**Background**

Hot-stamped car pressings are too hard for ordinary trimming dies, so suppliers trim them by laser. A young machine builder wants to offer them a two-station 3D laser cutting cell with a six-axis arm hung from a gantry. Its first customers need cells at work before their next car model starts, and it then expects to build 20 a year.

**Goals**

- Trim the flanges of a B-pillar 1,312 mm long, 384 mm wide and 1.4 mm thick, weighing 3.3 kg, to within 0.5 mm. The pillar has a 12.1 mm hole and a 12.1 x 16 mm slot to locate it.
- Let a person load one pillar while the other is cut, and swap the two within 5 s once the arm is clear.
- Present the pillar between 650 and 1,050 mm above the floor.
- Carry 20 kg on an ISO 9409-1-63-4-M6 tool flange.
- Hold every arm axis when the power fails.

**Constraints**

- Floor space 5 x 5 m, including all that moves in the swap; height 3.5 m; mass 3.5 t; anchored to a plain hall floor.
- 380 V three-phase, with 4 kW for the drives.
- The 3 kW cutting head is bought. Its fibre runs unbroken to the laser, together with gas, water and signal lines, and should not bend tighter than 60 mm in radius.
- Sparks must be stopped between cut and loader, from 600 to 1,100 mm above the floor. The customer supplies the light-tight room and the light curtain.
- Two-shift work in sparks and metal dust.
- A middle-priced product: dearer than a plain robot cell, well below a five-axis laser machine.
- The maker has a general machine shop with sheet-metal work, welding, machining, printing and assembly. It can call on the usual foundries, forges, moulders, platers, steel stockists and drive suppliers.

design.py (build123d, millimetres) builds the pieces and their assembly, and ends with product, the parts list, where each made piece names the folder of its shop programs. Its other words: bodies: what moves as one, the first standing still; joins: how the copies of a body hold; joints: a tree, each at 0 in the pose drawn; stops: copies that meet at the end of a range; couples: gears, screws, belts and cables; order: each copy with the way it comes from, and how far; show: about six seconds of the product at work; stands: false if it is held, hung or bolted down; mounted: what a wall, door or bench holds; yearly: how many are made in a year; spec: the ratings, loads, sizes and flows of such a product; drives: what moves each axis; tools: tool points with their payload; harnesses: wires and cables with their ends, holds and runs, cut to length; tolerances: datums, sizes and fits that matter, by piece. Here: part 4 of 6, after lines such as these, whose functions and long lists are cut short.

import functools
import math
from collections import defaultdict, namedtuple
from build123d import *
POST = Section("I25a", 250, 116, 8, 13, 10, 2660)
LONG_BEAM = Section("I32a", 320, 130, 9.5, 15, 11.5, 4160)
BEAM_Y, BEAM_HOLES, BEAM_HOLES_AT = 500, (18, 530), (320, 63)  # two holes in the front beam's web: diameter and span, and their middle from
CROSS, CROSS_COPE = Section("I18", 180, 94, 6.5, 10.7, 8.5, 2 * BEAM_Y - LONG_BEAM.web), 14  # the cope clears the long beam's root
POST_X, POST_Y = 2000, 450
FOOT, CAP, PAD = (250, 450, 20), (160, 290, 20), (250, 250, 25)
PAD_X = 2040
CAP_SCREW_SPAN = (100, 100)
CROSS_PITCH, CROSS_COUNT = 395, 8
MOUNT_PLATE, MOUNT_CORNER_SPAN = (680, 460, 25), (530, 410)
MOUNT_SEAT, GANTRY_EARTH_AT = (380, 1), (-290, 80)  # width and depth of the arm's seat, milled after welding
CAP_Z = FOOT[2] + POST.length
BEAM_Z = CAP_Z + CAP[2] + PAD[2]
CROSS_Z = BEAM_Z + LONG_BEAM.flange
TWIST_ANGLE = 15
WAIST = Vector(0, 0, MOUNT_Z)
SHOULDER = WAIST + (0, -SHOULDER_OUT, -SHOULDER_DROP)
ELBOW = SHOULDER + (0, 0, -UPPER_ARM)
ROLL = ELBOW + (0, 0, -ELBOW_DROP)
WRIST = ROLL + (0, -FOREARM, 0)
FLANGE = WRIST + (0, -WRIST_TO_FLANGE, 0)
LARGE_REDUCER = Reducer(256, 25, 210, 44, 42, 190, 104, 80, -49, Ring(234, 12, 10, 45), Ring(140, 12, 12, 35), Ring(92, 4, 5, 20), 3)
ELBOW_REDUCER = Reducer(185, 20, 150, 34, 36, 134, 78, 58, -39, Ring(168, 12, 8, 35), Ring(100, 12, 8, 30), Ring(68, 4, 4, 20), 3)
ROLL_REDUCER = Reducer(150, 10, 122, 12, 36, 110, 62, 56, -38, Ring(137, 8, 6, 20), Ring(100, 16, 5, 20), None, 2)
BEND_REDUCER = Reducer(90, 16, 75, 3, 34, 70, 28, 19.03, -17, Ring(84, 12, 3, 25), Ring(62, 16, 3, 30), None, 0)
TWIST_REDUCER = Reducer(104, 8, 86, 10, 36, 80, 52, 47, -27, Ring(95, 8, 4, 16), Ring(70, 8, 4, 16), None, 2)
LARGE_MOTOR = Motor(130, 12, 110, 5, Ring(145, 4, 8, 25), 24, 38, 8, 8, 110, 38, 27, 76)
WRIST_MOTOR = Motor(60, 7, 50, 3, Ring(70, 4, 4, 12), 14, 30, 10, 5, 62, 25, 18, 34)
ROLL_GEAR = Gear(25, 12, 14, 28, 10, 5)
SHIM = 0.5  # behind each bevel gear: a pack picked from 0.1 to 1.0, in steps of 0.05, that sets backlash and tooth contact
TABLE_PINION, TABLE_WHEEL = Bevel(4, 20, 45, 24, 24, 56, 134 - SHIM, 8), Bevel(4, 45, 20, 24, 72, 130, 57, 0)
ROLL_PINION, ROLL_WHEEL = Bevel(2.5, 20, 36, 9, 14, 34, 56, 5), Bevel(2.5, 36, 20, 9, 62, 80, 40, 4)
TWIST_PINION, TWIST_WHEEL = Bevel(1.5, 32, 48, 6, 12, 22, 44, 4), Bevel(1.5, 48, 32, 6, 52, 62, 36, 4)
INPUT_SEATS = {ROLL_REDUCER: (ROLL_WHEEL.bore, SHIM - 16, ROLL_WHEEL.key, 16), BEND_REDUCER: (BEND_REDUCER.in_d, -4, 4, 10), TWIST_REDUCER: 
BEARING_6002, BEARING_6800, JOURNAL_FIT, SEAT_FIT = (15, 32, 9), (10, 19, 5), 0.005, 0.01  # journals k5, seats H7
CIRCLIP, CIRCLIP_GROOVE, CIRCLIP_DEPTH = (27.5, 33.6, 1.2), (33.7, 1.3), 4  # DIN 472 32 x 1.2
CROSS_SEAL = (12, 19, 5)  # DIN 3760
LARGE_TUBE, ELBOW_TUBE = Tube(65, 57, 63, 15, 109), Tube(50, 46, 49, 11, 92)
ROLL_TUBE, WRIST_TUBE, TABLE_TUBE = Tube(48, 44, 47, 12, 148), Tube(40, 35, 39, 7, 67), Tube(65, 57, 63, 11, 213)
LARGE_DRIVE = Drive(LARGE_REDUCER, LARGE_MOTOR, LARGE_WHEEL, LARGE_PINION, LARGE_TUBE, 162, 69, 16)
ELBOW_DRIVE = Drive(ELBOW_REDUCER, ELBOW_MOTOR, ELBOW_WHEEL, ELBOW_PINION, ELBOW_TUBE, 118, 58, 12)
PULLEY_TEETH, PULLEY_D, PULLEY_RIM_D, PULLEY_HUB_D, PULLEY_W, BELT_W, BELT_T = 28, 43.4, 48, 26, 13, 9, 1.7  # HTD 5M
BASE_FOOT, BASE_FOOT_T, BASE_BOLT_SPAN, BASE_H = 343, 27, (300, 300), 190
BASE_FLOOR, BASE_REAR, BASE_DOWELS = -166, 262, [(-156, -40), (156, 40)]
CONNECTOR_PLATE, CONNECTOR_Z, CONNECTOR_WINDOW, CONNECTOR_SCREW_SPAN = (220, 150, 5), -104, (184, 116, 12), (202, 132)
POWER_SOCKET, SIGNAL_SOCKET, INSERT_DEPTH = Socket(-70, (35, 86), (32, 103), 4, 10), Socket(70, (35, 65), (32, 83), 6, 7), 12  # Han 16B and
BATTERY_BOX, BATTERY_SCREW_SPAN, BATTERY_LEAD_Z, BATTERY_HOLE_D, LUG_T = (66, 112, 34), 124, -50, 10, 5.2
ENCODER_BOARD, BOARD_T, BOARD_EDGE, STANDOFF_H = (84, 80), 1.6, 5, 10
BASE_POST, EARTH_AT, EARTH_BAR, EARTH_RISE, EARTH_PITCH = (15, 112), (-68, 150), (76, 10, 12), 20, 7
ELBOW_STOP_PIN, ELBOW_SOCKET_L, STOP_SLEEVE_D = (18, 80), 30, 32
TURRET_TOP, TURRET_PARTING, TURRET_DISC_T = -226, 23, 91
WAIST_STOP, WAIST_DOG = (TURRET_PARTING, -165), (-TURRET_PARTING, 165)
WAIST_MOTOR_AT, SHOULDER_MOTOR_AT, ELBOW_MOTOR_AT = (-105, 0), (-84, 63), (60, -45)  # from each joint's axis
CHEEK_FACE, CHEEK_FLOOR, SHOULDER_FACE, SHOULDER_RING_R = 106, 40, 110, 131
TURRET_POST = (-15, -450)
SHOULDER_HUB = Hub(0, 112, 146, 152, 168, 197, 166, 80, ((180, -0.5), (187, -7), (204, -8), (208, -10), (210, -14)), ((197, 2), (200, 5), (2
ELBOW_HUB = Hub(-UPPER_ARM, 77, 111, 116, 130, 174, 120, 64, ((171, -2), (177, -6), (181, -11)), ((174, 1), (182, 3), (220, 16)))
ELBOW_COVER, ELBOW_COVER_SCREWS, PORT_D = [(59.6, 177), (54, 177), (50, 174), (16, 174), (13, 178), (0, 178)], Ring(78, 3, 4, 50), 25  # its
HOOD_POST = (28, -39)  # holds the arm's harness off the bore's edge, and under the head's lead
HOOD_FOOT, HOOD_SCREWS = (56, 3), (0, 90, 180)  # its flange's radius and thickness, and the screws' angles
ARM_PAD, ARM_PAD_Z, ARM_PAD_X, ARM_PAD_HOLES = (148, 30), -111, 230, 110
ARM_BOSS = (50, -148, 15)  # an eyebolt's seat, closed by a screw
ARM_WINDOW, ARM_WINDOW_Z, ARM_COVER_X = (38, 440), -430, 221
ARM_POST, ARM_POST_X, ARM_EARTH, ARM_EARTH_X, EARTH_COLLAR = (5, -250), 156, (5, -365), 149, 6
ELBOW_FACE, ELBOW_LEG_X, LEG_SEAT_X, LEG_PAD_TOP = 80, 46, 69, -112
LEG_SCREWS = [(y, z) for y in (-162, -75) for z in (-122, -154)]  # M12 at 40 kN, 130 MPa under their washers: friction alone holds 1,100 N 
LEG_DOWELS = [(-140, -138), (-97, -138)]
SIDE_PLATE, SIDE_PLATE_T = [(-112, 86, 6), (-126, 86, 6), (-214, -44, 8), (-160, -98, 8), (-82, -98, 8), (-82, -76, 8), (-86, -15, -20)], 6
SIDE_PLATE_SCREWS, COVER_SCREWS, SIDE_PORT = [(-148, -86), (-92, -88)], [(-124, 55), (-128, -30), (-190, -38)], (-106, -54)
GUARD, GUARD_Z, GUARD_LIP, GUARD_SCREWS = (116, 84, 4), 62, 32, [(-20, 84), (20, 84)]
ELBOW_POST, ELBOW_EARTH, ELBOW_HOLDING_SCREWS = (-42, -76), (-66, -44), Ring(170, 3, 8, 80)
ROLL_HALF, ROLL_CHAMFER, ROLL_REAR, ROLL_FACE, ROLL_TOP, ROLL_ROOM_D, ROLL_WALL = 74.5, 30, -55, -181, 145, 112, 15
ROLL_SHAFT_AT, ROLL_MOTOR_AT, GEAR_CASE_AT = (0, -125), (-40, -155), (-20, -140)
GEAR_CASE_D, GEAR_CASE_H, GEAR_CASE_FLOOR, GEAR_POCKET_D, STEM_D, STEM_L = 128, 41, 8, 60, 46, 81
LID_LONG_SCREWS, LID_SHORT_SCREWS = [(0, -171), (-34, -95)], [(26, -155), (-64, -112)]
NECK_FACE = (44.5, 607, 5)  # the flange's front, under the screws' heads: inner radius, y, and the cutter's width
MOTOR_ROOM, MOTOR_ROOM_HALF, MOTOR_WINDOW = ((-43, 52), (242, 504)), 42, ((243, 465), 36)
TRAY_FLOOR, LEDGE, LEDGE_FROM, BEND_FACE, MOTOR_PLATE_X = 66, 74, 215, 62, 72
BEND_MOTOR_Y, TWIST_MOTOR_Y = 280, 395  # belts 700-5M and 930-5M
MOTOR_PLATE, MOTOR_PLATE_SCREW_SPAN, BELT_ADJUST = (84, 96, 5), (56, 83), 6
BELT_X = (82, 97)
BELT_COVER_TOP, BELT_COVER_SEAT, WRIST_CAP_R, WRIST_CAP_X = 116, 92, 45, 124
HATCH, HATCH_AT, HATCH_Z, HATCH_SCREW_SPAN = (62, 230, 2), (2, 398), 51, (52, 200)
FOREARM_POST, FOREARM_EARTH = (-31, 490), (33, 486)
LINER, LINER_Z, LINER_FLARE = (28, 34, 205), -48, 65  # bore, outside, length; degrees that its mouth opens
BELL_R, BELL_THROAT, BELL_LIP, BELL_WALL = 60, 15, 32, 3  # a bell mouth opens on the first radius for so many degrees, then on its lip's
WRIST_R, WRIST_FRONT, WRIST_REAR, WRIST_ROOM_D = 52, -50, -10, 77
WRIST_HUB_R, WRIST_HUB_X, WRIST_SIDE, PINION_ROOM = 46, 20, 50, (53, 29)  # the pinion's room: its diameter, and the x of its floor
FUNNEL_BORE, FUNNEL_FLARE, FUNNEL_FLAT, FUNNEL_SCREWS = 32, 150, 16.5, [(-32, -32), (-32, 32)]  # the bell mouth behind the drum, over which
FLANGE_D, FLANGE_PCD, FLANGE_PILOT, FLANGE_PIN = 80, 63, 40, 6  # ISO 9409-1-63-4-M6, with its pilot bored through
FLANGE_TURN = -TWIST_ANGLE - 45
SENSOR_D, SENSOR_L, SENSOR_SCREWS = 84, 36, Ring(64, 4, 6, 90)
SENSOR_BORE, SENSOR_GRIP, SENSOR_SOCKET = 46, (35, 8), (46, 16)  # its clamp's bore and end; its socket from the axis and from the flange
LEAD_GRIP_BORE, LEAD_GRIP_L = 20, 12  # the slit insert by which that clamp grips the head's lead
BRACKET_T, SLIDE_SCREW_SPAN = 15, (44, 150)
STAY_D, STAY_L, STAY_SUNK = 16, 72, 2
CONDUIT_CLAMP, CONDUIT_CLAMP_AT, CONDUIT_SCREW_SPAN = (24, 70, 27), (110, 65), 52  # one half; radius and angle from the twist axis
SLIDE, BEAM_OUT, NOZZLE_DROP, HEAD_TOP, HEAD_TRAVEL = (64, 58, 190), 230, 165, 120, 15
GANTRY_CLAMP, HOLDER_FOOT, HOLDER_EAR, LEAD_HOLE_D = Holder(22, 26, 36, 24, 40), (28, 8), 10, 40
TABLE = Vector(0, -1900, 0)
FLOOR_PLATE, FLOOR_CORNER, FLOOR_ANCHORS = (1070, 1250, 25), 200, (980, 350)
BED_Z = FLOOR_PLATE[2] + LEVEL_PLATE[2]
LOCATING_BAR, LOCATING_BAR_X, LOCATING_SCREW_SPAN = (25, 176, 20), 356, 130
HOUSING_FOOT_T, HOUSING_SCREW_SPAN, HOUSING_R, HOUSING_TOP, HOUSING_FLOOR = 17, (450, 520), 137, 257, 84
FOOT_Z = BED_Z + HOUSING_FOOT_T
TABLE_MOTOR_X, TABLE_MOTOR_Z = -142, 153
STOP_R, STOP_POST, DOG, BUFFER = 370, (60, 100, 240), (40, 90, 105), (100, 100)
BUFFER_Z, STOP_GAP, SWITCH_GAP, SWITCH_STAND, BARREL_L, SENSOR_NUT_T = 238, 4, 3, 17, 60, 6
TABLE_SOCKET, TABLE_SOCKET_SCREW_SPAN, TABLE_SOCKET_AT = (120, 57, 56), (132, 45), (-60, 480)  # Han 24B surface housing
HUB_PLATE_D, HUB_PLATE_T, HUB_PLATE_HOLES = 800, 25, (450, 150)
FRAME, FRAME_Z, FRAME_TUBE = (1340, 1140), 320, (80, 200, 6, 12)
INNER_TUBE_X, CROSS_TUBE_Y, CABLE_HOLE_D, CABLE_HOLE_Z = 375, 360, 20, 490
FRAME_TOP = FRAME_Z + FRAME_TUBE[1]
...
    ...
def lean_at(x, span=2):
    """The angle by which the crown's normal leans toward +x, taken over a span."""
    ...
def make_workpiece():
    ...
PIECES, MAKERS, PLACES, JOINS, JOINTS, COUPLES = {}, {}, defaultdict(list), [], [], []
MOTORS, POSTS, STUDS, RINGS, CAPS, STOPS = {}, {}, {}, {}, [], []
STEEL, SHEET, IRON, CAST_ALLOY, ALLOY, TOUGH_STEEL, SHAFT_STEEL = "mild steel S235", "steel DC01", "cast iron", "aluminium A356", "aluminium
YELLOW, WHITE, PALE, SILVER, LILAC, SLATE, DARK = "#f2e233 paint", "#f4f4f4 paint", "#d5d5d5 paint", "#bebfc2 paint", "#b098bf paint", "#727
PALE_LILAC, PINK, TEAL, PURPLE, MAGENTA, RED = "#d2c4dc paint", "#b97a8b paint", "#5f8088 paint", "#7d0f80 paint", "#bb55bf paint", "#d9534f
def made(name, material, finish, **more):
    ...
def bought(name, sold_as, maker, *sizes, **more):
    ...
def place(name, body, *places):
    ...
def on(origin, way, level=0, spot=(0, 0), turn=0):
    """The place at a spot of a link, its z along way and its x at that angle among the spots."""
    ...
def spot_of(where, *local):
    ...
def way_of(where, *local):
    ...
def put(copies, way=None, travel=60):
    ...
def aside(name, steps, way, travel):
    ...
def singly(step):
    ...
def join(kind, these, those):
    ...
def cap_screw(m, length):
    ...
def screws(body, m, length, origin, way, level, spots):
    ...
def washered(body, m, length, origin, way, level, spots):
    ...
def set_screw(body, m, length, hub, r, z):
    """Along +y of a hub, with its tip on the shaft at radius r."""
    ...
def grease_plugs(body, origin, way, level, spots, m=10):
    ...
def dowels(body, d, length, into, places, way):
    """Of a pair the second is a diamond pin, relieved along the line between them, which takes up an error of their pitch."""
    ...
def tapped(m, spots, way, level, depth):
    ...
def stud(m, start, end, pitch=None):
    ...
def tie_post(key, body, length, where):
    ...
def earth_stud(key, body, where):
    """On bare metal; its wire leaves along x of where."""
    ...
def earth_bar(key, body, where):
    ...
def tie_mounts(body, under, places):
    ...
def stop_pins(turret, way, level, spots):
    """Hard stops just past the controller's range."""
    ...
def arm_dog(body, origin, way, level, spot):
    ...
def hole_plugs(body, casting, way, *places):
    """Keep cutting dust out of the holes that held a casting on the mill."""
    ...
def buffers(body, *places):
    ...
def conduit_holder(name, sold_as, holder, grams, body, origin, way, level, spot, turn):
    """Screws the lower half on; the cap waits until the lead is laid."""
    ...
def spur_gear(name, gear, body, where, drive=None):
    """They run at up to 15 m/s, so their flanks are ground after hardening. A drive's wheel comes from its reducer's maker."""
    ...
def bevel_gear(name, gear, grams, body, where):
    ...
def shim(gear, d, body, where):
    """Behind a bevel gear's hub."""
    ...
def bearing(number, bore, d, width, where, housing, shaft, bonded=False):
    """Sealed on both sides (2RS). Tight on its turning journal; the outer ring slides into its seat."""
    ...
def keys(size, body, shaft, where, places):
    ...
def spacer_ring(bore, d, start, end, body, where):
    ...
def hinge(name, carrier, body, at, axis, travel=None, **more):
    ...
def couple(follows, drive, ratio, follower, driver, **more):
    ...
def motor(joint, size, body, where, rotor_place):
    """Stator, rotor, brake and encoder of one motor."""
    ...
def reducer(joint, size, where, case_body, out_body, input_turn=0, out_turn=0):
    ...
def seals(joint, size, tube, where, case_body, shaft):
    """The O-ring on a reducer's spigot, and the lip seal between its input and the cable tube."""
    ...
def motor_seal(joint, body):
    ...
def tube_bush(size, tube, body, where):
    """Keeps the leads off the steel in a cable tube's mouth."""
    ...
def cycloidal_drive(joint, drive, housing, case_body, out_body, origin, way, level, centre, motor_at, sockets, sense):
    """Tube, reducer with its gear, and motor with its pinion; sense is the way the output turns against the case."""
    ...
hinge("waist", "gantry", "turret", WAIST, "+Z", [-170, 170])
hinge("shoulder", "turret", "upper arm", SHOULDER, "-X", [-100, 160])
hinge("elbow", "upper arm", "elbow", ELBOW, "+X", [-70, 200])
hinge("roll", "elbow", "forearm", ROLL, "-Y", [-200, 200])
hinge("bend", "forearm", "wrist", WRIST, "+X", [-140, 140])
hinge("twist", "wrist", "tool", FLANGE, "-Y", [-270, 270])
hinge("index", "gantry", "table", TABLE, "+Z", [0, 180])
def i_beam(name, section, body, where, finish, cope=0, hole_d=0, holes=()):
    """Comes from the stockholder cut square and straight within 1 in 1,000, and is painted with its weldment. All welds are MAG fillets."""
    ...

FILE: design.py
def gantry_steps():
    steps, top, lower = [], [], []
    corners = grid(2, 2)
    for k, (sx, sy) in enumerate(corners, 1):
        at = Vector(sx * POST_X, sy * POST_Y)
        post = i_beam("Post", POST, "gantry", Pos(at + (0, 0, FOOT[2])), LILAC)
        ends = place(made("Foot plate", STEEL, WHITE), "gantry", at) + place(made("Post cap", STEEL, WHITE), "gantry", at + (0, 0, CAP_Z))
        join("weld", post, ends)
        steps += aside(f"post {k}", [put(post), put(ends[:1], "-Z"), put(ends[1:], "+Z")], "+Z", 200)
    front, rear = (on(Vector(), "+X", -LONG_BEAM.length / 2, (y, BEAM_Z + LONG_BEAM.height / 2)) for y in (-BEAM_Y, BEAM_Y))
    holes = grid(0, BEAM_HOLES[1], 1, 2, (BEAM_HOLES_AT[1], LONG_BEAM.length / 2 + BEAM_HOLES_AT[0]))
    beams = i_beam("Front long beam", LONG_BEAM, "gantry", front, PALE, hole_d=BEAM_HOLES[0], holes=holes) + i_beam("Rear long beam", LONG_BEAM, "gantry", rear, PALE)
    end = (LONG_BEAM.length - CROSS.width) / 2
    for x in (-end, *[x for x, _ in grid(CROSS_PITCH, 0, CROSS_COUNT, 1)], end):
        member = i_beam("Cross member", CROSS, "gantry", on(Vector(), "-Y", CROSS.length / 2, (x, CROSS_Z + CROSS.height / 2)), PALE_LILAC, CROSS_COPE)
        join("weld", member, beams)
        top.append(put(member, "+Y", 150))
        lower += member * (abs(x) < MOUNT_PLATE[0] / 2)
    mount = place(made("Mounting plate", STEEL, WHITE), "gantry", WAIST - (0, 0, MOUNT_SEAT[1]))
    join("weld", mount, lower)
    pads = place(made("Beam pad", STEEL, WHITE), "gantry", *[Plane((sx * PAD_X, sy * BEAM_Y, BEAM_Z - PAD[2] * (sx == sy)), (sx, 0, 0), (0, 0, sx * sy)) for sx, sy in corners])
    for pad, (_, sy) in zip(pads, corners):
        join("weld", [pad], [beams[sy > 0]])
    steps += aside("top frame", [put(beams[:1]), *top, put(beams[1:], "+Y", 150), put(mount + pads, "-Z")], "+Z", 300)
    for side in (-1, 1):
        spots = [s for at in grid(2 * POST_X, 2 * POST_Y, centre=(side * CAP_SCREW_SPAN[0] / 2, 0)) for s in grid(0, CAP_SCREW_SPAN[1], 1, 2, at)]
        steps.append({"put": screws("gantry", 16, 40, Vector(), "-Z", CAP_Z, spots)["put"], "path": [[0, 0, -45], [side * POST.width, 0, 0]]})
    return steps


# ---------------------------------------------------------------- Arm
def board_on_standoffs(name, size, body, sheet, origin, way, level, centre):
    """level is the far face of the sheet that the standoffs are clinched into."""
    spots, top = board_spots(size, centre), level + sign(way) * STANDOFF_H
    posts = place(bought("Standoff", f"STANDOFF M3x{STANDOFF_H}", make_ring, 3, 4.2, STANDOFF_H), body, *[on(origin, way, level, spot) for spot in spots])
    join("press", posts, sheet)
    board = place(made(name, "FR4", "green"), body, on(origin, way, top, centre))
    return [put(posts, opposite(way), 15), put(board, way, 20), screws(body, 3, 8, origin, way, top + sign(way) * BOARD_T, spots)]


def connector_plate_steps():
    face, middle = BASE_REAR + CONNECTOR_PLATE[2], (0, CONNECTOR_Z)
    panel = place(made("Connector plate", STEEL, "zinc steel"), "gantry", on(WAIST, "+Y", BASE_REAR, middle))
    sockets = []
    for word, size, sold_as in (("Power", POWER_SOCKET, "Han 16B panel housing with 40 EEE male insert, 16 A 500 V"), ("Signal", SIGNAL_SOCKET, "Han 10B panel housing with 42 DD female insert, 10 A")):
        where = on(WAIST, "+Y", face, (size.x, CONNECTOR_Z))
        sockets += place(bought(f"{word} socket", sold_as, make_panel_socket, size, material="aluminium", finish="grey paint", grams=2 * size.window[1]), "gantry", where)
        sockets += place(bought(f"{word} socket insert", sold_as, make_socket_insert, size, material="PC", finish="grey plastic", grams=size.window[1]), "gantry", where)
    lugs = grid(0, BATTERY_SCREW_SPAN, 1, 2)
    battery = place(bought("Battery box", "encoder backup battery box, 4 x AA, 6 V, with lid and leads", make_lugged_box, BATTERY_BOX, lugs, 4, material="PA6", finish="black plastic", grams=170), "gantry", on(WAIST, "+Y", face, middle))
    bush = place(bought("Lead bush", "rubber bush for a 10 hole", make_lead_bush, material="rubber EPDM", finish="black rubber", grams=0.6), "gantry", on(WAIST, "+Y", BASE_REAR, (0, CONNECTOR_Z + BATTERY_LEAD_Z)))
    join("press", bush, panel)
    steps = [
        put(panel),
        put(bush, "-Y", 10),
        *board_on_standoffs("Encoder board", ENCODER_BOARD, "gantry", panel, WAIST, "-Y", face, middle),
        put(sockets + battery, "+Y", 30),
        screws("gantry", 4, 8, WAIST, "+Y", face + 4, shifted(SOCKET_SPOTS, middle)),
        screws("gantry", 4, 10, WAIST, "+Y", face + LUG_T, shifted(lugs, middle)),
    ]
    return [*aside("connector plate", steps, "+Y", 60), screws("gantry", 5, 12, WAIST, "+Y", face, grid(*CONNECTOR_SCREW_SPAN, centre=middle))]


def roll_drive_steps():
    """The motor stands upright and drives a spur pair, the pinion shaft, a bevel pair and the strain wave reducer."""
    housing = place(made("Roll housing", CAST_ALLOY, YELLOW), "elbow", ROLL)
    case = place(made("Roll gear case", ALLOY, YELLOW), "elbow", on(ROLL, "+Z", ROLL_TOP, GEAR_CASE_AT))
    lid = place(made("Roll motor flange", ALLOY, YELLOW), "elbow", on(ROLL, "+Z", ROLL_TOP + GEAR_CASE_H, GEAR_CASE_AT))
    apex, angle = on(ROLL, "+Z", 0, ROLL_SHAFT_AT, 180), bearing_of(LID_MOTOR_AT)
    shaft = place(made("Roll pinion shaft", SHAFT_STEEL, "steel"), "roll shaft", apex)
    lower, upper = (bearing(6002, *BEARING_6002, apex * Pos(0, 0, z), ("elbow", case), ("roll shaft", shaft)) for z in ROLL_BEARINGS)
    keyed = keys(ROLL_KEY, "roll shaft", shaft, apex, ROLL_KEYS)
    below, above = (spacer_ring(15, 19, *span, "roll shaft", apex) for span in ROLL_SPACERS)
    circlip = bought("Circlip", "circlip DIN 472 32 x 1.2", make_circlip, material="spring steel", grams=2, flexible=True)
    inner_clip, outer_clip = (place(circlip, "elbow", apex * Pos(0, 0, ROLL_BEARINGS[0] + z)) for z in (BEARING_6002[2], -CIRCLIP[2]))
    rotor = on(ROLL, "-Z", ROLL_MOTOR_Z, ROLL_MOTOR_AT, 2 * angle + 180 / ROLL_GEAR.teeth)
    hubs = on(ROLL, "-Z", ROLL_GEAR_Z, ROLL_SHAFT_AT, 180), rotor * Pos(0, 0, WRIST_MOTOR.collar)
    wheel, pinion = (spur_gear("Roll spur gear", ROLL_GEAR, body, hub) for body, hub in zip(("roll shaft", "roll rotor"), hubs))
    unit = motor("roll", WRIST_MOTOR, "elbow", on(ROLL, "-Z", ROLL_MOTOR_Z, ROLL_MOTOR_AT, 90), rotor)
    bevel = bevel_gear("Roll bevel pinion", ROLL_PINION, 160, "roll shaft", apex)
    crown_at = on(ROLL, "-Y", ROLL_SHAFT_AT[1], turn=180 / ROLL_WHEEL.teeth)
    crown = bevel_gear("Roll bevel gear", ROLL_WHEEL, 300, "roll input", crown_at)
    axis, size = on(ROLL, "-Y", ROLL_FACE), ROLL_REDUCER
    ring, output, hollow = reducer("roll", size, axis, "elbow", "forearm", 180 / ROLL_WHEEL.teeth)
    tube = place(made("Roll cable tube", SHAFT_STEEL, "blackened steel"), "elbow", on(ROLL, "-Y", ROLL_REAR - ROLL_TUBE.seat_l))
    mouth = place(made("Roll bell mouth", "PA12", "black plastic"), "elbow", on(ROLL, "-Y", ROLL_REAR))
    join("glue", mouth, tube)
    join("glue", tube, housing)  # retaining compound, which also seals the seat
    hinge("roll input", "elbow", "roll input", axis.position, "-Y")
    hinge("roll shaft", "elbow", "roll shaft", apex.position, "+Z")
    hinge("roll rotor", "elbow", "roll rotor", rotor.position, "+Z")
    couple("roll input", "roll", -50, hollow, output, unit=True)
    couple("roll shaft", "roll input", -ROLL_WHEEL.teeth / ROLL_PINION.teeth, bevel, crown)
    couple("roll rotor", "roll shaft", -1, pinion, wheel)
    cartridge = [put(case), put(inner_clip, "-Z"), put(lower, "-Z"), put(outer_clip, "-Z"), put(shaft, "+Z", 160), put(upper, "+Z"), put(below, "-Z"), put(shim(ROLL_PINION, 22, "roll shaft", apex), "-Z"), put(above, "+Z"), *singly(put(keyed, "-X", 8)), put(wheel, "+Z"), set_screw("roll shaft", 5, 8, hubs[0], 6.99, ROLL_GEAR.hub_l / 2)]
    driver = [
        put(lid),
        put(unit, "+Z"),
        screws("elbow", 4, 12, ROLL, "+Z", ROLL_MOTOR_Z + WRIST_MOTOR.flange_t, circle_of(WRIST_MOTOR.screws, ROLL_MOTOR_AT)),
        put(pinion, "-Z"),
        set_screw("roll rotor", 5, 8, hubs[1], 6.99, ROLL_GEAR.hub_l / 2),
    ]
    steps = [
        put(housing),
        grease_plugs("elbow", ROLL, "+Y", ROLL_REAR, ROLL_PLUGS),
        *aside("roll gear case", [*cartridge, grease_plugs("elbow", ROLL + (*GEAR_CASE_AT, ROLL_TOP), "+Y", GEAR_CASE_PORT.level - 6, GEAR_CASE_PORT.spots, GEAR_CASE_PORT.d)], "+Z", 130),
        {"put": bevel, "path": [[0, 0, -24], [0, -90, 0]]},
        set_screw("roll shaft", *bevel_screw(ROLL_PINION)[:2], apex, 6.99, bevel_screw(ROLL_PINION)[2]),
        *aside("roll motor", driver, "+Z", 60),
        screws("elbow", 6, 60, ROLL, "+Z", ROLL_MOTOR_Z, LID_LONG_SCREWS),
        screws("elbow", 6, 20, ROLL, "+Z", ROLL_MOTOR_Z, LID_SHORT_SCREWS),
        put(tube, "-Y", 130),
        tube_bush(ROLL_TUBE, tube, "elbow", on(ROLL, "-Y", ROLL_REAR - ROLL_TUBE.seat_l - ROLL_TUBE.length)),
        put(mouth, "+Y", 20),
    ]
    geared = [put(ring + output + hollow), *seals("roll", size, ROLL_TUBE, axis, "elbow", hollow)]
    on_forearm = [
        *aside("roll reducer", geared, "+Y", 40),
        *singly(screws("forearm", size.out.m, size.out.length, WRIST, "-Y", NECK_FACE[1], circle_of(size.out))),
        put(shim(ROLL_WHEEL, 72, "roll input", crown_at), "+Y", 30),
        put(crown, "+Y"),
        set_screw("roll input", *bevel_screw(ROLL_WHEEL)[:2], crown_at, size.in_d / 2 - 0.01, bevel_screw(ROLL_WHEEL)[2]),
    ]
    return steps, on_forearm


def pulley(name, bore, hub_l, key, body, where):
    sold_as, d = f"timing pulley {PULLEY_TEETH}-5M-09, bore {bore}" + ", with hub" * bool(hub_l), PULLEY_HUB_D if hub_l else PULLEY_D
    threads = tapped(4, [(0, PULLEY_W / 2)], "+Y", d / 2, (d - bore) / 2)
    return place(bought(name, sold_as, make_pulley, bore, hub_l, key, material="aluminium", finish="aluminium", grams=45 + hub_l, threads=threads), body, where)


def belt_drive(joint, y, lane, shaft, driven):
    """A wrist motor on its slotted plate, with its pulley; and the belt."""
    where, hub_l = on(WRIST, "+X", MOTOR_PLATE_X, (y, 0)), BELT_X[lane] - BELT_X[0]
    mount = place(made("Wrist motor plate", STEEL, "zinc steel"), "forearm", where)
    unit = motor(joint, WRIST_MOTOR, "forearm", where, where)
    hub = where * Pos(0, 0, WRIST_MOTOR.collar)
    wheel = pulley(f"{joint.title()} motor pulley", WRIST_MOTOR.shaft_d, hub_l, WRIST_MOTOR.key, joint + " rotor", hub)
    name = bought(f"{joint.title()} belt", f"toothed belt HTD {2 * y + 5 * PULLEY_TEETH}-5M-09", make_belt, y, material="rubber CR", finish="black rubber", grams=y // 10)
    belt = place(name, "forearm", WRIST + (BELT_X[lane] + (PULLEY_W - BELT_W) / 2, 0, 0))
    hinge(joint + " rotor", "forearm", joint + " rotor", where.position, "+X")
    couple(joint + " rotor", shaft, None, wheel, driven, belt=belt[0])
    steps = [
        put(mount),
        put(unit, "-X"),
        screws("forearm", 4, 12, WRIST, "-X", MOTOR_PLATE_X - WRIST_MOTOR.flange_t, circle_of(WRIST_MOTOR.screws, (y, 0))),
        put(wheel, "+X"),
        set_screw(joint + " rotor", 4, 5, hub, 6.99, PULLEY_W / 2),
    ]
    return [*aside(joint + " motor", steps, "+X", 130), screws("forearm", 4, 12, WRIST, "+X", MOTOR_PLATE_X + MOTOR_PLATE[2], grid(*MOTOR_PLATE_SCREW_SPAN, centre=(y, 0))), {"put": belt, "in_place": "wound"}]  # the endless belt slides on together with the driven pulley


def by_hatch(spot, step):
    """Down through the forearm's hatch, and across to its hole."""
    return {"put": step["put"], "path": [[0, 0, 9], [HATCH_AT[0] - spot[0], 0, 0], [0, 0, 100]]}


def forearm_steps():
    forearm = place(made("Forearm", CAST_ALLOY, YELLOW), "forearm", WRIST)
    liner = place(made("Lead liner", "PA12", "black plastic"), "forearm", on(WRIST, "+Y", KEEL_FRONT, (0, LINER_Z)))
    join("glue", liner, forearm)
    housing = place(made("Wrist housing", ALLOY, DARK), "wrist", WRIST)
    bend_face, along = BEND_FACE + BEND_REDUCER.flange_t, on(WRIST, "+X", turn=90)
    case, output, hollow = reducer("bend", BEND_REDUCER, on(WRIST, "-X", bend_face), "forearm", "wrist", input_turn=-90)
    shaft = place(made("Wrist cross shaft", SHAFT_STEEL, "steel"), "cross shaft", along)
    inner = bearing(6800, *BEARING_6800, along * Pos(0, 0, CROSS_BEARINGS[0]), ("wrist", housing), ("cross shaft", shaft))
    outer = bearing(6800, *BEARING_6800, along * Pos(0, 0, CROSS_BEARINGS[1]), ("bend input", hollow), ("cross shaft", shaft), bonded=True)  # both rings turn; they go in on retaining compound, as a press would load the inner bearing
    seal = place(bought("Lip seal 12", "radial shaft seal 12 x 19 x 5 FKM", make_lip_seal, *CROSS_SEAL, material="rubber FKM", finish="black rubber", grams=2), "bend input", along * Pos(0, 0, CROSS_SEAL_X))
    join("press", seal, hollow)  # keeps the bevel gears' grease from the belts
    pinion_key, pulley_key = (keys(size, "cross shaft", shaft, along, [x]) for size, x in CROSS_KEYS.items())
    hubs = [along * Pos(0, 0, x) for x in BELT_X]
    bend_pulley, twist_pulley = pulley("Bend pulley", BEND_REDUCER.in_d, 0, INPUT_SEATS[BEND_REDUCER][2], "bend input", hubs[0]), pulley("Twist pulley", BEARING_6800[0], 0, 3, "cross shaft", hubs[1])
    forward, front = on(WRIST, "-Y", turn=180 / TWIST_WHEEL.teeth), on(WRIST, "-Y", WRIST_FRONT)
    driver, driven = bevel_gear("Twist bevel pinion", TWIST_PINION, 80, "cross shaft", along), bevel_gear("Twist bevel gear", TWIST_WHEEL, 140, "twist input", forward)
    twist = reducer("twist", TWIST_REDUCER, front, "wrist", "tool", 180 / TWIST_WHEEL.teeth, FLANGE_TURN)
    tube = place(made("Wrist cable tube", SHAFT_STEEL, "blackened steel"), "wrist", on(WRIST, "-Y", WRIST_FLOOR))
    join("glue", tube, housing)  # retaining compound, which also seals the seat
    flange = place(made("Tool flange", SHAFT_STEEL, "blackened steel"), "tool", on(FLANGE, "-Y", turn=FLANGE_TURN))
    hinge("bend input", "forearm", "bend input", WRIST, "+X")
    hinge("twist input", "wrist", "twist input", WRIST, "-Y")
    hinge("cross shaft", "wrist", "cross shaft", WRIST, "+X")  # the twist motor also makes up for the bend's angle, which its couple leaves out
    couple("bend input", "bend", -80, hollow, output, unit=True)
    couple("twist input", "twist", -30, twist[2], twist[1], unit=True)
    couple("cross shaft", "twist input", -TWIST_WHEEL.teeth / TWIST_PINION.teeth, driver, driven)
    geared_shaft = [put(shaft), put(shim(TWIST_PINION, 18, "cross shaft", along), "-X", 30), put(pinion_key, "+Z", 8), put(driver, "-X", 30), set_screw("cross shaft", 4, 5, along, TWIST_PINION.bore / 2 - 0.01, bevel_screw(TWIST_PINION)[2]), put(inner, "-X", 10)]
    geared_reducer = [
        put(sum(twist, [])),
        *seals("twist", TWIST_REDUCER, WRIST_TUBE, front, "wrist", twist[2]),
        put(shim(TWIST_WHEEL, 60, "twist input", forward), "+Y", 20),
        put(driven, "+Y"),
        set_screw("twist input", 4, 5, forward, TWIST_WHEEL.bore / 2 - 0.01, bevel_screw(TWIST_WHEEL)[2]),
    ]
    return [
        put(forearm),
        put(liner, "-Y", LINER[2] + 5),
        hole_plugs("forearm", forearm, "-Y", *[on(WRIST, "-Y", MOTOR_ROOM[1][0] - 6, spot) for spot in FOREARM_TOOLING[0].spots]),
        by_hatch(FOREARM_POST, tie_post("forearm", "forearm", 70, on(WRIST, "+Z", 3 - MOTOR_ROOM_HALF, FOREARM_POST))),
        by_hatch(FOREARM_EARTH, earth_stud("forearm", "forearm", on(WRIST, "+Z", 3 - MOTOR_ROOM_HALF, FOREARM_EARTH, -100))),
        put(case + output + hollow, "+X"),
        screws("forearm", BEND_REDUCER.case.m, BEND_REDUCER.case.length, WRIST, "+X", bend_face, circle_of(BEND_REDUCER.case)),
        *aside("cross shaft", geared_shaft, "-X", 80),
        put(housing, "-X", 40),
        screws("wrist", BEND_REDUCER.out.m, BEND_REDUCER.out.length, WRIST, "-X", WRIST_HUB_X, WRIST_SCREWS),
        screws("wrist", BEND_REDUCER.out.m, 12, WRIST, "-X", WRIST_ROOM_D / 2 + 0.5, WRIST_PORTS) | {"travel": 2 * WRIST_R + 4},
        put(seal, "+X", 30),
        put(outer, "+X"),
        put(tube, "-Y", 50),
        *aside("twist reducer", geared_reducer, "-Y", 70),
        tube_bush(WRIST_TUBE, tube, "wrist", on(WRIST, "-Y", WRIST_FLOOR - WRIST_TUBE.length)),
        put(place(made("Wrist funnel", "PA12", "white plastic"), "wrist", on(WRIST, "-Y", WRIST_REAR)), "+Y"),
        screws("wrist", 4, 10, WRIST, "+Y", WRIST_REAR + BELL_WALL, FUNNEL_SCREWS),
        screws("wrist", 4, 16, WRIST, "-Y", WRIST_FRONT - TWIST_REDUCER.flange_t, circle_of(TWIST_REDUCER.case)),
        grease_plugs("wrist", WRIST, "-X", 1 - WRIST_R, WRIST_PORTS, 8),
        put(flange, "-Y"),
        screws("tool", 4, 16, FLANGE, "-Y", 6, circle_of(TWIST_REDUCER.out, turn=FLANGE_TURN)),
        put(bend_pulley, "+X"),
        set_screw("bend input", 4, 5, hubs[0], BEND_REDUCER.in_d / 2 - 0.01, PULLEY_W / 2),
        *belt_drive("bend", BEND_MOTOR_Y, 0, "bend input", bend_pulley),
        put(pulley_key, "+Z", 8),
        put(twist_pulley, "+X"),
        set_screw("cross shaft", 4, 5, hubs[1], 4.99, PULLEY_W / 2),
        *belt_drive("twist", TWIST_MOTOR_Y, 1, "cross shaft", twist_pulley),
    ]

def arm_steps():
    turret = place(made("Turret", IRON, YELLOW), "turret", WAIST)
    base = place(made("Arm base", IRON, DARK), "gantry", WAIST)
    upper_arm = place(made("Upper arm", IRON, YELLOW), "upper arm", SHOULDER)
    elbow = place(made("Elbow housing", CAST_ALLOY, YELLOW), "elbow", ELBOW)
    roll_drive, roll_reducer = roll_drive_steps()
    arm_link = [
        put(upper_arm),
        *arm_dog("upper arm", SHOULDER, "-X", SHOULDER_HUB.inner, SHOULDER_DOG),
        tie_post("upper arm", "upper arm", 50, on(SHOULDER, "+X", ARM_POST_X, ARM_POST)),
        earth_stud("upper arm", "upper arm", on(SHOULDER, "+X", ARM_EARTH_X, ARM_EARTH, 90)),
        hole_plugs("upper arm", upper_arm, "-X", *[on(SHOULDER, "-X", arm_inner_side(z) + 1, (y, z)) for y, z in UPPER_ARM_TOOLING[0].spots]),
    ]
    elbow_link = [
        put(elbow),
        *cycloidal_drive("elbow", ELBOW_DRIVE, elbow, "elbow", "upper arm", ELBOW, "+X", ELBOW_FACE, (0, 0), ELBOW_MOTOR_AT, -90, -1),
        tube_bush(ELBOW_TUBE, ["Elbow cable tube-1"], "elbow", on(ELBOW, "-X", ELBOW_MOTOR_X)),
        tie_post("elbow", "elbow", 100, on(ELBOW, "-X", ELBOW_MOTOR_X, ELBOW_POST)),
        earth_stud("elbow", "elbow", on(ELBOW, "-X", ELBOW_MOTOR_X, ELBOW_EARTH, -90)),
        dowels("elbow", 8, 24, elbow, [on(ELBOW, "-X", ELBOW_LEG_X + 13, spot) for spot in LEG_DOWELS], "-X"),
        *aside("roll drive", roll_drive, "-X", 20),
        *washered("elbow", 12, 50, ELBOW, "+X", LEG_SEAT_X, LEG_SCREWS),
    ]
    return [
        put(turret),
        *cycloidal_drive("waist", LARGE_DRIVE, turret, "turret", "gantry", WAIST, "+Z", TURRET_TOP, (0, 0), WAIST_MOTOR_AT, -90, -1),
        *cycloidal_drive("shoulder", LARGE_DRIVE, turret, "turret", "upper arm", WAIST, "+X", SHOULDER_FACE, SHOULDER_AT, SHOULDER_MOTOR_AT, -90, -1),
        stop_pins(turret, "+Z", TURRET_TOP, [WAIST_STOP]),
        stop_pins(turret, "+X", SHOULDER_FACE, SHOULDER_STOPS),
        tie_post("turret", "turret", 50, on(WAIST, "-X", TURRET_PARTING + 1, TURRET_POST)),
        *aside("arm base", [put(base), *arm_dog("gantry", WAIST, "-Z", -BASE_H, WAIST_DOG)], "+Z", 60),
        screws("gantry", 12, 35, WAIST, "+Z", BASE_FLOOR - 2, circle_of(LARGE_REDUCER.out)),
        tie_post("base", "gantry", 100, on(WAIST, "+Z", BASE_FLOOR - 2, BASE_POST)),
        earth_bar("base", "gantry", on(WAIST, "+Z", BASE_FLOOR - 2, EARTH_AT, 90)),
        *connector_plate_steps(),
        *aside("upper arm", arm_link, "+X", 60),
        screws("upper arm", 12, 35, SHOULDER, "+X", SHOULDER_HUB.floor, circle_of(LARGE_REDUCER.out)),
        tie_post("shoulder", "upper arm", 20, on(SHOULDER, "+X", SHOULDER_HUB.floor, HOOD_POST)),
        *aside("elbow", elbow_link, "-X", 60),
        screws("upper arm", 8, 30, ELBOW, "+X", ELBOW_HUB.floor, circle_of(ELBOW_REDUCER.out)),
        *aside("forearm", forearm_steps() + roll_reducer, "-Y", 100),
        *singly(screws("elbow", 6, 20, ROLL, "-Y", ROLL_FACE - ROLL_REDUCER.flange_t, circle_of(ROLL_REDUCER.case))),
        dowels("gantry", 10, 24, base, [on(WAIST, "+Z", -12, spot) for spot in BASE_DOWELS], "+Z"),
        *cover_steps(),
    ]


def elbow_stop_steps():
    """The pin comes out through the side plate's port; it and its sleeve are renewed after a crash."""
    d, length = ELBOW_STOP_PIN
    sleeve_l = length - ELBOW_SOCKET_L - SIDE_PLATE_T
    pin = place(made("Elbow stop pin", TOUGH_STEEL, "blackened steel"), "elbow", on(ELBOW, "+X", ELBOW_FACE - ELBOW_SOCKET_L, SIDE_PORT))
    name = bought("Stop sleeve", f"polyurethane buffer sleeve {STOP_SLEEVE_D} x {sleeve_l} for an {d} pin, 90 Shore A", make_ring, d - 0.5, STOP_SLEEVE_D, sleeve_l, material="rubber PU", finish="black rubber", grams=30)
    sleeve = place(name, "elbow", on(ELBOW, "+X", ELBOW_FACE + SIDE_PLATE_T, SIDE_PORT))
    join("glue", pin, ["Elbow housing-1"])  # medium-strength retaining compound
    join("press", sleeve, pin)
    return [put(pin, "+X", ELBOW_SOCKET_L + SIDE_PLATE_T + 2), put(sleeve, "+X", sleeve_l + 2)]


def lead_cover_steps():
    """These go on once the head's lead is threaded and tied."""
    return [
        put(place(made("Shoulder hood", "PA12", YELLOW), "upper arm", SHOULDER), "+X"),
        screws("upper arm", 4, 10, SHOULDER, "+X", SHOULDER_HUB.floor + HOOD_FOOT[1], HOOD_SPOTS),
        put(place(made("Elbow cover", "PA12", YELLOW), "upper arm", on(ELBOW, "+X")), "+X"),
        screws("upper arm", 4, ELBOW_COVER_SCREWS.length, ELBOW, "+X", ELBOW_HUB.outer, ELBOW_COVER_SPOTS),
        put(place(made("Cable cover", CAST_ALLOY, YELLOW), "upper arm", on(SHOULDER, "+X", ARM_COVER_X, (0, ARM_WINDOW_Z))), "+X"),
        screws("upper arm", 4, 16, SHOULDER, "+X", ARM_COVER_X + COVER_SEAT, shifted(CABLE_COVER_SPOTS, (0, ARM_WINDOW_Z))),
    ]


def cover_steps():
    side = ELBOW_FACE + SIDE_PLATE_T
    return [
        screws("upper arm", 10, 12, SHOULDER, "+X", ARM_PAD_X, [ARM_BOSS[:2]]),
        put(place(made("Cable guard", STEEL, WHITE), "elbow", on(ELBOW, "-X", ELBOW_MOTOR_X, turn=180)), "-X", 30),
        screws("elbow", 5, 12, ELBOW, "-X", ELBOW_MOTOR_X - GUARD[2], GUARD_SCREWS),
        put(place(made("Elbow side plate", ALLOY, YELLOW), "elbow", on(ELBOW, "+X", ELBOW_FACE)), "+X", 20),
        screws("elbow", 6, 16, ELBOW, "+X", side, SIDE_PLATE_SCREWS),
        *elbow_stop_steps(),
        put(place(made("Roll motor cover", "PA12", YELLOW), "elbow", ELBOW), "+Z", 150),
        put(place(bought("Cover screw", "TAPPING 4.2x16", make_tapping_screw), "elbow", *[on(ELBOW, "+X", side, spot) for spot in COVER_SCREWS]), "+X", 18),
        put(place(made("Forearm hatch", "aluminium 5052-H32", WHITE), "forearm", on(WRIST, "+Z", HATCH_Z, HATCH_AT)), "+Z", 30),
        screws("forearm", 4, 8, WRIST, "+Z", HATCH_Z + HATCH[2], shifted(HATCH_SPOTS, HATCH_AT)),
        put(place(made("Belt cover", CAST_ALLOY, YELLOW), "forearm", WRIST), "+X"),
        screws("forearm", 4, 16, WRIST, "+X", BELT_COVER_SEAT, rim_spots()),
    ]


# ---------------------------------------------------------------- Tool
TOOL = Pos(FLANGE) * Rot(0, TWIST_ANGLE, 0)
CONDUIT_RING = on(FLANGE, "+Y", CONDUIT_CLAMP[2] - BRACKET_BACK, turn=CONDUIT_CLAMP_AT[1] - TWIST_ANGLE) * Pos(CONDUIT_CLAMP_AT[0], 0, 0)


def twisted(spots):
    return [polar(math.hypot(*spot), bearing_of(spot) - TWIST_ANGLE) for spot in spots]


def tool_steps():
    face, upright = (on(FLANGE, "-Y", turn=turn) for turn in (FLANGE_TURN, -TWIST_ANGLE))
    sold_as = "hollow sprung anti-collision tool mount, ISO 9409-1-63, with lead clamp 35 and two normally closed contacts 24 V"
    sensor = place(bought("Collision mount", sold_as, make_collision_sensor, material="aluminium", finish="black paint", grams=520, threads=tapped(6, SENSOR_STAYS, "+Z", SENSOR_L - STAY_SUNK, 14)), "tool", face)
    stays = place(made("Head stay", ALLOY, "#8b8496 paint"), "tool", *[upright * Pos(*spot, SENSOR_L - STAY_SUNK) for spot in STAY_SPOTS])
    bracket = place(made("Head bracket", ALLOY, "#8b8496 paint"), "tool", upright * Pos(0, 0, BRACKET_BACK))
    sold_as = "3D fibre laser cutting head for 3 kW, QBH socket under a guard tube with conduit gland, with servo height slide (24 V 60 W motor, encoder, brake) and capacitive nozzle"
    slide = place(bought("Head slide", sold_as, make_head_slide, material="aluminium", finish="#5d5866 paint", grams=1700, threads=tapped(6, grid(*SLIDE_SCREW_SPAN), "+Y", SLIDE_BACK, 13)), "tool", TOOL)
    head = place(bought("Cutting head", sold_as, make_cutting_head, material="aluminium", finish="#77748a paint", grams=2250), "head", TOOL)
    half = bought("Conduit clamp half", "half of a hose clamp DIN 3015-1, group 5, for 35", make_clamp_half, material="aluminium", finish="#3c3a45 paint", grams=75)
    lower, upper = place(half, "tool", CONDUIT_RING * Rot(180, 0, 0), CONDUIT_RING)
    insert = bought("Lead grip", "slit rubber strain relief insert for a 35 clamp and a 20 lead", make_ring, LEAD_GRIP_BORE, SENSOR_GRIP[0] + 0.6, LEAD_GRIP_L, material="rubber EPDM", finish="black rubber", grams=10)
    grip = place(insert, "tool", face * Pos(0, 0, SENSOR_GRIP[1] - LEAD_GRIP_L))
    join("press", grip, sensor)
    CAPS.append({"put": grip, "path": [[0, -SENSOR_L - LEAD_GRIP_L, 0], way_of(upright, *polar(SENSOR_D, bearing_of(circle_of(SENSOR_SCREWS)[0])), 0)]})
    CAPS.extend([put([lower], way_of(CONDUIT_RING, 1, 0, 0), 30), put([upper], "+Y", 25), screws("tool", 6, 65, FLANGE, "+Y", 2 * CONDUIT_CLAMP[2] - BRACKET_BACK, twisted(CONDUIT_SCREW_SPOTS))])
    JOINTS.append({"name": "height", "type": "slide", "on": "tool", "moves": "head", "at": spot_of(TOOL, 0, SLIDE_FRONT + 19, 0), "axis": way_of(TOOL, 0, 0, 1), "range": [-HEAD_TRAVEL, HEAD_TRAVEL]})
    STOPS.extend({"joint": "height", "at": end, "between": head + slide} for end in (-HEAD_TRAVEL, HEAD_TRAVEL))
    return [
        dowels("tool", FLANGE_PIN, 14, ["Tool flange-1"], [face * Pos(0, FLANGE_PCD / 2, -8)], "-Y"),
        put(sensor, "-Y"),
        screws("tool", 6, 20, FLANGE, "-Y", -10, circle_of(FLANGE_SCREWS, turn=FLANGE_TURN)) | {"travel": SENSOR_L + 20},
        put(stays, "-Y", 10),
        put(bracket, "-Y", 20),
        screws("tool", SENSOR_SCREWS.m, SENSOR_SCREWS.length, FLANGE, "-Y", SLIDE_BACK + 7, twisted(STAY_SPOTS)),
        put(slide + head, "-Y"),
        screws("tool", 6, 25, FLANGE, "+Y", -BRACKET_BACK, twisted(grid(*SLIDE_SCREW_SPAN))),
    ]


def lead_entry_steps():
    """The head's lead comes down the waist's axis through the mounting plate."""
    top = MOUNT_PLATE[2] - MOUNT_SEAT[1]
    name = bought("Lead seal", "slit rubber sealing insert for a 40 hole and a 22 lead", make_ring, GANTRY_CLAMP.bore, LEAD_HOLE_D + 3, 16, material="rubber EPDM", finish="black rubber", grams=20)
    seal = place(name, "gantry", on(WAIST, "-Z", top - 1))
    join("press", seal, ["Mounting plate-1"])
    return [put(seal, "+Z", 20), *conduit_holder("Gantry clamp", "clamp for a 22 lead on a straight foot", GANTRY_CLAMP, 25, "gantry", WAIST, "+Z", top, (0, -GANTRY_CLAMP.out), 90)]


# ---------------------------------------------------------------- Indexing table
STOP_X = DOG[0] / 2 + STOP_GAP + BUFFER[1] + STOP_POST[0] / 2
UPRIGHT_X = (INNER_TUBE_X, -INNER_TUBE_X, SIDE_TUBE_X, -SIDE_TUBE_X)
SENSORS = {}


def barrel_sensor(key, name, sold_as, body, where, *nuts):
    """The sensor, and its nuts at these distances from its face."""
    sensor = place(bought(name, sold_as, make_barrel_sensor, material="stainless steel", finish="nickel", grams=45, threads=stud(12, [0, 0, 0], [0, 0, BARREL_L], 1)), body, where)
    SENSORS[key] = sensor[0], where
    return sensor, *[place(bought("Sensor nut, thread lock", "ISO4035 M12x1", make_sensor_nut), body, where * Pos(0, 0, z)) for z in nuts]


def table_base_steps():
    floor = place(made("Floor plate", STEEL, WHITE), "gantry", TABLE)
    level = place(made("Levelling plate", STEEL, "#fbf65a paint"), "gantry", TABLE + (0, 0, FLOOR_PLATE[2]))
    posts = place(made("Stop post", STEEL, "#fbf65a paint"), "gantry", *[TABLE + (STOP_X, y, BED_Z) for y in (STOP_R, -STOP_R)])
    switch_z = FRAME_Z - HUB_PLATE_T - DOG[2] - SWITCH_GAP
    brackets = place(made("Switch bracket", STEEL, "#fbf65a paint"), "gantry", *[TABLE + (SWITCH_BRACKET_X, y, switch_z - SWITCH_STAND - SWITCH_BRACKET[2]) for y in (STOP_R, -STOP_R)])
    for post, bracket in zip(posts, brackets):
        join("weld", [post], [*level, bracket])
    jacks = place(bought("Levelling screw", "ISO4026 M16x25", make_set_screw, 16, 25), "gantry", *[on(TABLE, "+Z", BED_Z, spot) for spot in JACK_SPOTS])
    housing = place(made("Table housing", IRON, RED), "gantry", TABLE)
    tube = place(made("Table cable tube", SHAFT_STEEL, "blackened steel"), "gantry", on(TABLE, "+Z", HOUSING_FLOOR))
    join("glue", tube, housing)  # retaining compound, which also seals the seat
    axis, size, motor_at = on(TABLE, "+Z", HOUSING_TOP), LARGE_REDUCER, (0, TABLE_MOTOR_Z)
    case, output, hollow = reducer("index", size, axis, "gantry", "table")
    wheel = place(bought("Table bevel gear", "bevel ring gear m4 z45, hardened", make_bevel_gear, TABLE_WHEEL, material="steel", grams=2100), "index input", on(TABLE, "+Z", TABLE_MOTOR_Z))
    apex, face = on(TABLE, "-X", 0, motor_at, 90), on(TABLE, "+X", TABLE_MOTOR_X, motor_at)
    pinion = bevel_gear("Table bevel pinion", TABLE_PINION, 1200, "index rotor", apex)
    unit = motor("index", LARGE_MOTOR, "gantry", face, face * Rot(0, 0, 90))
    box = place(bought("Table socket", "Han 24B surface housing with modular insert, 16 A", make_lugged_box, TABLE_SOCKET, TABLE_SOCKET_SPOTS, 5, material="aluminium", finish="grey paint", grams=520), "gantry", on(TABLE, "+Z", BED_Z, TABLE_SOCKET_AT))
    hinge("index input", "gantry", "index input", axis.position, "+Z")
    hinge("index rotor", "gantry", "index rotor", face.position, "-X")
    couple("index input", "index", -59, hollow, output, unit=True)
    couple("index rotor", "index input", -TABLE_WHEEL.teeth / TABLE_PINION.teeth, pinion, wheel)
    geared = [
        put(case + output + hollow),
        *seals("index", size, TABLE_TUBE, axis, "gantry", hollow),
        put(place(made("Table gear shim", SHEET, "steel"), "index input", axis * Pos(0, 0, size.in_end - SHIM)), "-Z", 10),
        put(wheel, "-Z"),
        screws("index input", 5, 20, TABLE, "-Z", HOUSING_TOP + size.in_end - 10, circle_of(size.hub)),
    ]
    keyed = [put(unit), put(shim(TABLE_PINION, 35, "index rotor", apex), "+X"), put(pinion, "+X"), set_screw("index rotor", *bevel_screw(TABLE_PINION)[:2], apex, LARGE_MOTOR.shaft_d / 2 - 0.01, bevel_screw(TABLE_PINION)[2])]
    drive = [
        put(housing),
        put(tube, "+Z", 180),
        motor_seal("index", "gantry"),
        *aside("index motor", keyed, "-X", 100),
        screws("gantry", 8, 25, TABLE, "-X", TABLE_MOTOR_X - LARGE_MOTOR.flange_t, circle_of(LARGE_MOTOR.screws, motor_at)),
        *aside("index reducer", geared, "+Z", 130),
        screws("gantry", 10, 45, TABLE, "+Z", HOUSING_TOP + size.flange_t, circle_of(size.case)),
        grease_plugs("gantry", TABLE, "-Y", 4 - HOUSING_R, TABLE_PLUGS),
    ]
    steps = [
        put(floor, "+Z"),
        *aside("levelling plate", [put(level), put(posts, "+Z"), put(brackets, "-X")], "+Z", 100),
        put(jacks, "+Z", 30),
        screws("gantry", 16, 45, TABLE, "+Z", BED_Z, LEVEL_SPOTS),
        *aside("index drive", drive, "+Z", 250),
        screws("gantry", 16, 35, TABLE, "+Z", BED_Z + HOUSING_FOOT_T - 2, grid(*HOUSING_SCREW_SPAN)),
        put(box, "+Z"),
        earth_stud("bed", "gantry", on(TABLE, "+Z", BED_Z, BED_EARTH_AT, 180)),
        put(place(made("Locating bar", STEEL, WHITE), "gantry", TABLE + (LOCATING_BAR_X, 0, BED_Z)), "+Z", 30),
        screws("gantry", 8, 20, TABLE, "+Z", BED_Z + LOCATING_SEAT, LEVEL_PLATE_CUTS[-1].spots),
        *[tie_mounts("gantry", under, {key: TABLE + spot for key, spot in BED_TIES.items() if spot[2] == z}) for under, z in ((level, BED_Z), (housing, FOOT_Z))],
        screws("gantry", 5, 12, TABLE, "+Z", BED_Z + LUG_T, shifted(TABLE_SOCKET_SPOTS, TABLE_SOCKET_AT)),
        put(buffers("gantry", *[on(TABLE, "-X", STOP_X - STOP_POST[0] / 2, (y, BUFFER_Z)) for y in (STOP_R, -STOP_R)]), "-X", 35),
    ]
    for key, y in (("home", STOP_R), ("turned", -STOP_R)):
        nuts = SWITCH_STAND - SENSOR_NUT_T, SWITCH_STAND + SWITCH_BRACKET[2]
        switch, upper, lower = barrel_sensor(key, "Position switch", "inductive switch M12 x 1, 8 mm, 24 V PNP, with cable", "gantry", on(TABLE, "-Z", switch_z, (0, y)), *nuts)
        steps += [*aside(f"switch {key}", [put(switch), put(lower, "-Z", BARREL_L)], "-Z", nuts[1] + 2), put(upper, "+Z", SWITCH_STAND + 2)]
    return steps


def frame_steps():
    def tubes(name, *places):
        return place(made(name, STEEL, TEAL), "table", *[on(TABLE, "+Z", FRAME_Z + FRAME_TUBE[1] / 2, spot, turn) for spot, turn in places])

    inner = tubes("Frame inner tube", ((INNER_TUBE_X, 0), 0), ((-INNER_TUBE_X, 0), 180))
    cross = tubes("Frame cross tube", ((0, CROSS_TUBE_Y), 90), ((0, -CROSS_TUBE_Y), -90))
    ends = tubes("Frame end tube", ((0, END_TUBE_Y), 90), ((0, -END_TUBE_Y), -90))
    sides = tubes("Frame side tube", ((SIDE_TUBE_X, 0), 0), ((-SIDE_TUBE_X, 0), 180))
    hub = place(made("Hub plate", STEEL, TEAL), "table", TABLE + (0, 0, FRAME_Z - HUB_PLATE_T))
    dog = place(made("Stop dog", STEEL, TEAL), "table", TABLE + (0, STOP_R, FRAME_Z - HUB_PLATE_T - DOG[2]))
    join("weld", inner, cross + ends)
    join("weld", sides, ends)
    join("weld", hub, inner + cross + dog)
    steps = [put(hub), put(dog, "-Z"), put(cross, "+Z"), put(inner, "+Z", 220), put(ends, "+Z", 220), put(sides, "+Z", 220)]
    for end, way in zip(ends, ("+Y", "-Y")):
        pads = place(made("Frame pad", STEEL, TEAL), "table", *[on(TABLE, way, sign(way) * FRAME[1] / 2, (x, SUPPORT_Z)) for x in (-SUPPORT_X, SUPPORT_X)])
        join("weld", pads, [end])
        steps.append(put(pads, way))
    for x, tube in zip(UPRIGHT_X, inner + sides):
        foot = place(made("Upright foot", STEEL, PURPLE), "table", TABLE + (x, UPRIGHT_FOOT_Y, FRAME_TOP))
        upright = place(made("Screen upright", STEEL, PURPLE), "table", TABLE + (x, -UPRIGHT[1] / 2, FRAME_TOP + UPRIGHT_FOOT[2]))
        join("weld", foot, [tube, *upright])
        steps += [put(foot, "+Z"), put(upright, "+Z")]
    return [
        *aside("rotating frame", steps, "+Z", 120),
        screws("table", 12, 40, TABLE, "+Z", FRAME_Z, circle_of(LARGE_REDUCER.out)),
        tie_mounts("table", hub, {"hub": TABLE + (*HUB_TIE, FRAME_Z)}),
        earth_bar("hub", "table", on(TABLE, "+Z", FRAME_Z, HUB_EARTH_AT)),
    ]


def fixture_steps(letter, centre):
    """Two pins locate the pressing, and four magnets draw its ends down on their rests."""
    plates = [place(made(f"{word} contour plate", STEEL, SLATE), "table", on(centre, "-Y", y + CONTOUR_T / 2))[0] for word, y in (("Front", -CONTOUR_Y), ("Rear", CONTOUR_Y))]
    under = {x: Pos(centre + (x, 0, section_at(x)[0] - WORKPIECE_T)) * Rot(0, lean_at(x), 0) for x in BRIDGE_X + REST_X}
    tips, foot = [under[x] * Pos(0, y, -MAGNET[1]) for x in REST_X for y in REST_Y], -REST_L - BRIDGE[1]
    bridges = place(made("Fixture bridge", STEEL, SLATE), "table", *[under[x] * Pos(0, 0, -PIN_L - BRIDGE[1]) for x in BRIDGE_X])
    bridges += place(made("Rest bridge", STEEL, SLATE), "table", *[under[x] * Pos(0, 0, foot - MAGNET[1]) for x in REST_X])
    pins = place(made("Locating pin", SHAFT_STEEL, "blackened steel"), "table", *[under[x] * Pos(0, PIN_Y, -PIN_L) for x in BRIDGE_X])
    posts = place(made("Rest post", STEEL, "blackened steel"), "table", *[tip * Pos(0, 0, -REST_L) for tip in tips])
    post_screws = place(cap_screw(8, 35), "table", *[tip * Location(facing("-Z", foot)) for tip in tips])
    sold_as = "SmCo pot magnet 20 x 6 with M6 x 10 stud, 250 C, 30 N on thin sheet"
    magnets = place(bought("Pot magnet", sold_as, make_round, stepped(-10, (6, 0), MAGNET), material="steel", finish="zinc steel", grams=16, threads=stud(6, [0, 0, 0], [0, 0, -10])), "table", *tips)
    face = under[BRIDGE_X[0]] * Location(facing("-Z", -SWITCH_GAP, (0, PART_SENSOR_Y)))
    threads = [thread | {"pitch": 1} for thread in tapped(12, MIDDLE, "+Z", SENSOR_THREAD.level, SENSOR_THREAD.depth)]
    tube = place(made("Sensor tube", STEEL, SLATE, threads=threads), "table", spot_of(face, 0, 0, PART_SENSOR_STAND + SENSOR_TUBE[2]))
    sensor, nut = barrel_sensor(letter, "Part sensor", "all-steel weld-proof inductive sensor M12 x 1, 6 mm, 24 V PNP, with cable", "table", face, PART_SENSOR_STAND - SENSOR_NUT_T)
    work = place(bought("Workpiece", "hot-stamped B-pillar, boron steel 1.4 mm", make_workpiece, material="steel", finish="#1787bd paint", grams=3300, prop=True), "table", centre + (0, WORKPIECE_Y, 0))
    join("weld", bridges, plates)
    join("weld", tube, bridges[:1])
    join("rests", work, pins + plates[1:])
    join("magnet", work, magnets)
    for pin, bridge in zip(pins, bridges):
        join("press", [pin], [bridge])
    steps = [put(plates[:1]), put(bridges, "+Y"), put(plates[1:], "+Y"), put(tube, "+Z", 230), put(pins, "+Z")]
    steps += aside(f"sensor {letter}", [put(sensor), put(nut, "-Z", BARREL_L)], "+Z", BARREL_L)
    for tip, post, screw, magnet in zip(tips, posts, post_screws, magnets):
        up = way_of(tip, 0, 0, 1)
        steps += [put([post], up, 20), put([screw], -up, 37), put([magnet], up, 20)]
    steps.append(dowels("table", 6, 20, plates, [on(centre, "-Z", 10, spot) for spot in FIXTURE_DOWELS], "-Z"))
    return [
        *aside(f"fixture {letter}", steps, "+Z", 100),
        screws("table", 5, 25, centre, "-Z", -TOP[2], [(x, y) for x in CONTOUR_SCREWS for y in (-CONTOUR_Y, CONTOUR_Y)]),
        put(work, "+Z", 100),
    ]


def station_steps(letter, way):
    s, steps = sign(way), []
    root, centre = s * (FRAME[1] / 2 + FRAME_PAD[2]), TABLE + (0, sign(way) * STATION_Y, TOP_Z + TOP[2])
    for k, x in enumerate((-SUPPORT_X, SUPPORT_X), 1):
        beam = i_beam("Support", SUPPORT, "table", on(TABLE, way, root + s * END_PLATE[2], (x, SUPPORT_Z), 90 + 90 * s), PINK, hole_d=SUPPORT_HOLE[0], holes=[(SUPPORT_HOLE[1], SUPPORT.length / 2)])
        end = place(made("Support end plate", STEEL, "#4a3a40 paint"), "table", on(TABLE, way, root, (x, SUPPORT_Z)))
        spacers = place(made("Table spacer", STEEL, WHITE), "table", *[TABLE + (x, s * y, TOP_Z - SPACER_H) for y in SPACER_Y])
        join("weld", beam, end + spacers)
        steps += [*aside(f"support {letter}{k}", [put(beam), put(end, opposite(way)), put(spacers, "+Z")], way, 100), screws("table", 12, 30, TABLE, way, root + s * END_PLATE[2], grid(*END_SCREW_SPAN, centre=(x, SUPPORT_Z)))]
    top = place(made("Table top", STEEL, WHITE), "table", on(centre, "+Z", -TOP[2], turn=90 + 90 * s))
    tube_grommet = bought("Frame grommet", "rubber grommet for a 20 hole in a 6 wall", make_grommet, CABLE_HOLE_D, FRAME_TUBE[2], material="rubber EPDM", finish="black rubber", grams=3)
    top_bush = bought("Table bush", "rubber grommet for a 20 hole in a 15 plate", make_grommet, CABLE_HOLE_D, TOP[2], material="rubber EPDM", finish="black rubber", grams=5)
    for side in ("+Y", "-Y"):
        walls = [s * y + sign(side) * (FRAME_TUBE[0] / 2 - FRAME_TUBE[2]) for y in (CROSS_TUBE_Y, END_TUBE_Y)]
        steps.append(put(place(tube_grommet, "table", *[on(TABLE, side, y, (0, CABLE_HOLE_Z)) for y in walls]), side, 12))
    return steps + [
        put(top, "+Z"),
        put(place(top_bush, "table", centre + (BRIDGE_X[0], PART_SENSOR_Y, -TOP[2])), "+Z", 25),
        screws("table", 12, 35, TABLE, "+Z", TOP_Z + TOP[2], [(x, s * y) for x in (-SUPPORT_X, SUPPORT_X) for y in SPACER_Y]),
        tie_post(letter, "table", 70, on(TABLE, "-Z", TOP_Z, (-8 * s, s * STATION_POST_Y))),
        earth_stud(letter, "table", on(centre, "-Z", -TOP[2], [-s * v for v in TOP_EARTH_AT], -90 * s)),
        *fixture_steps(letter, centre),
    ]
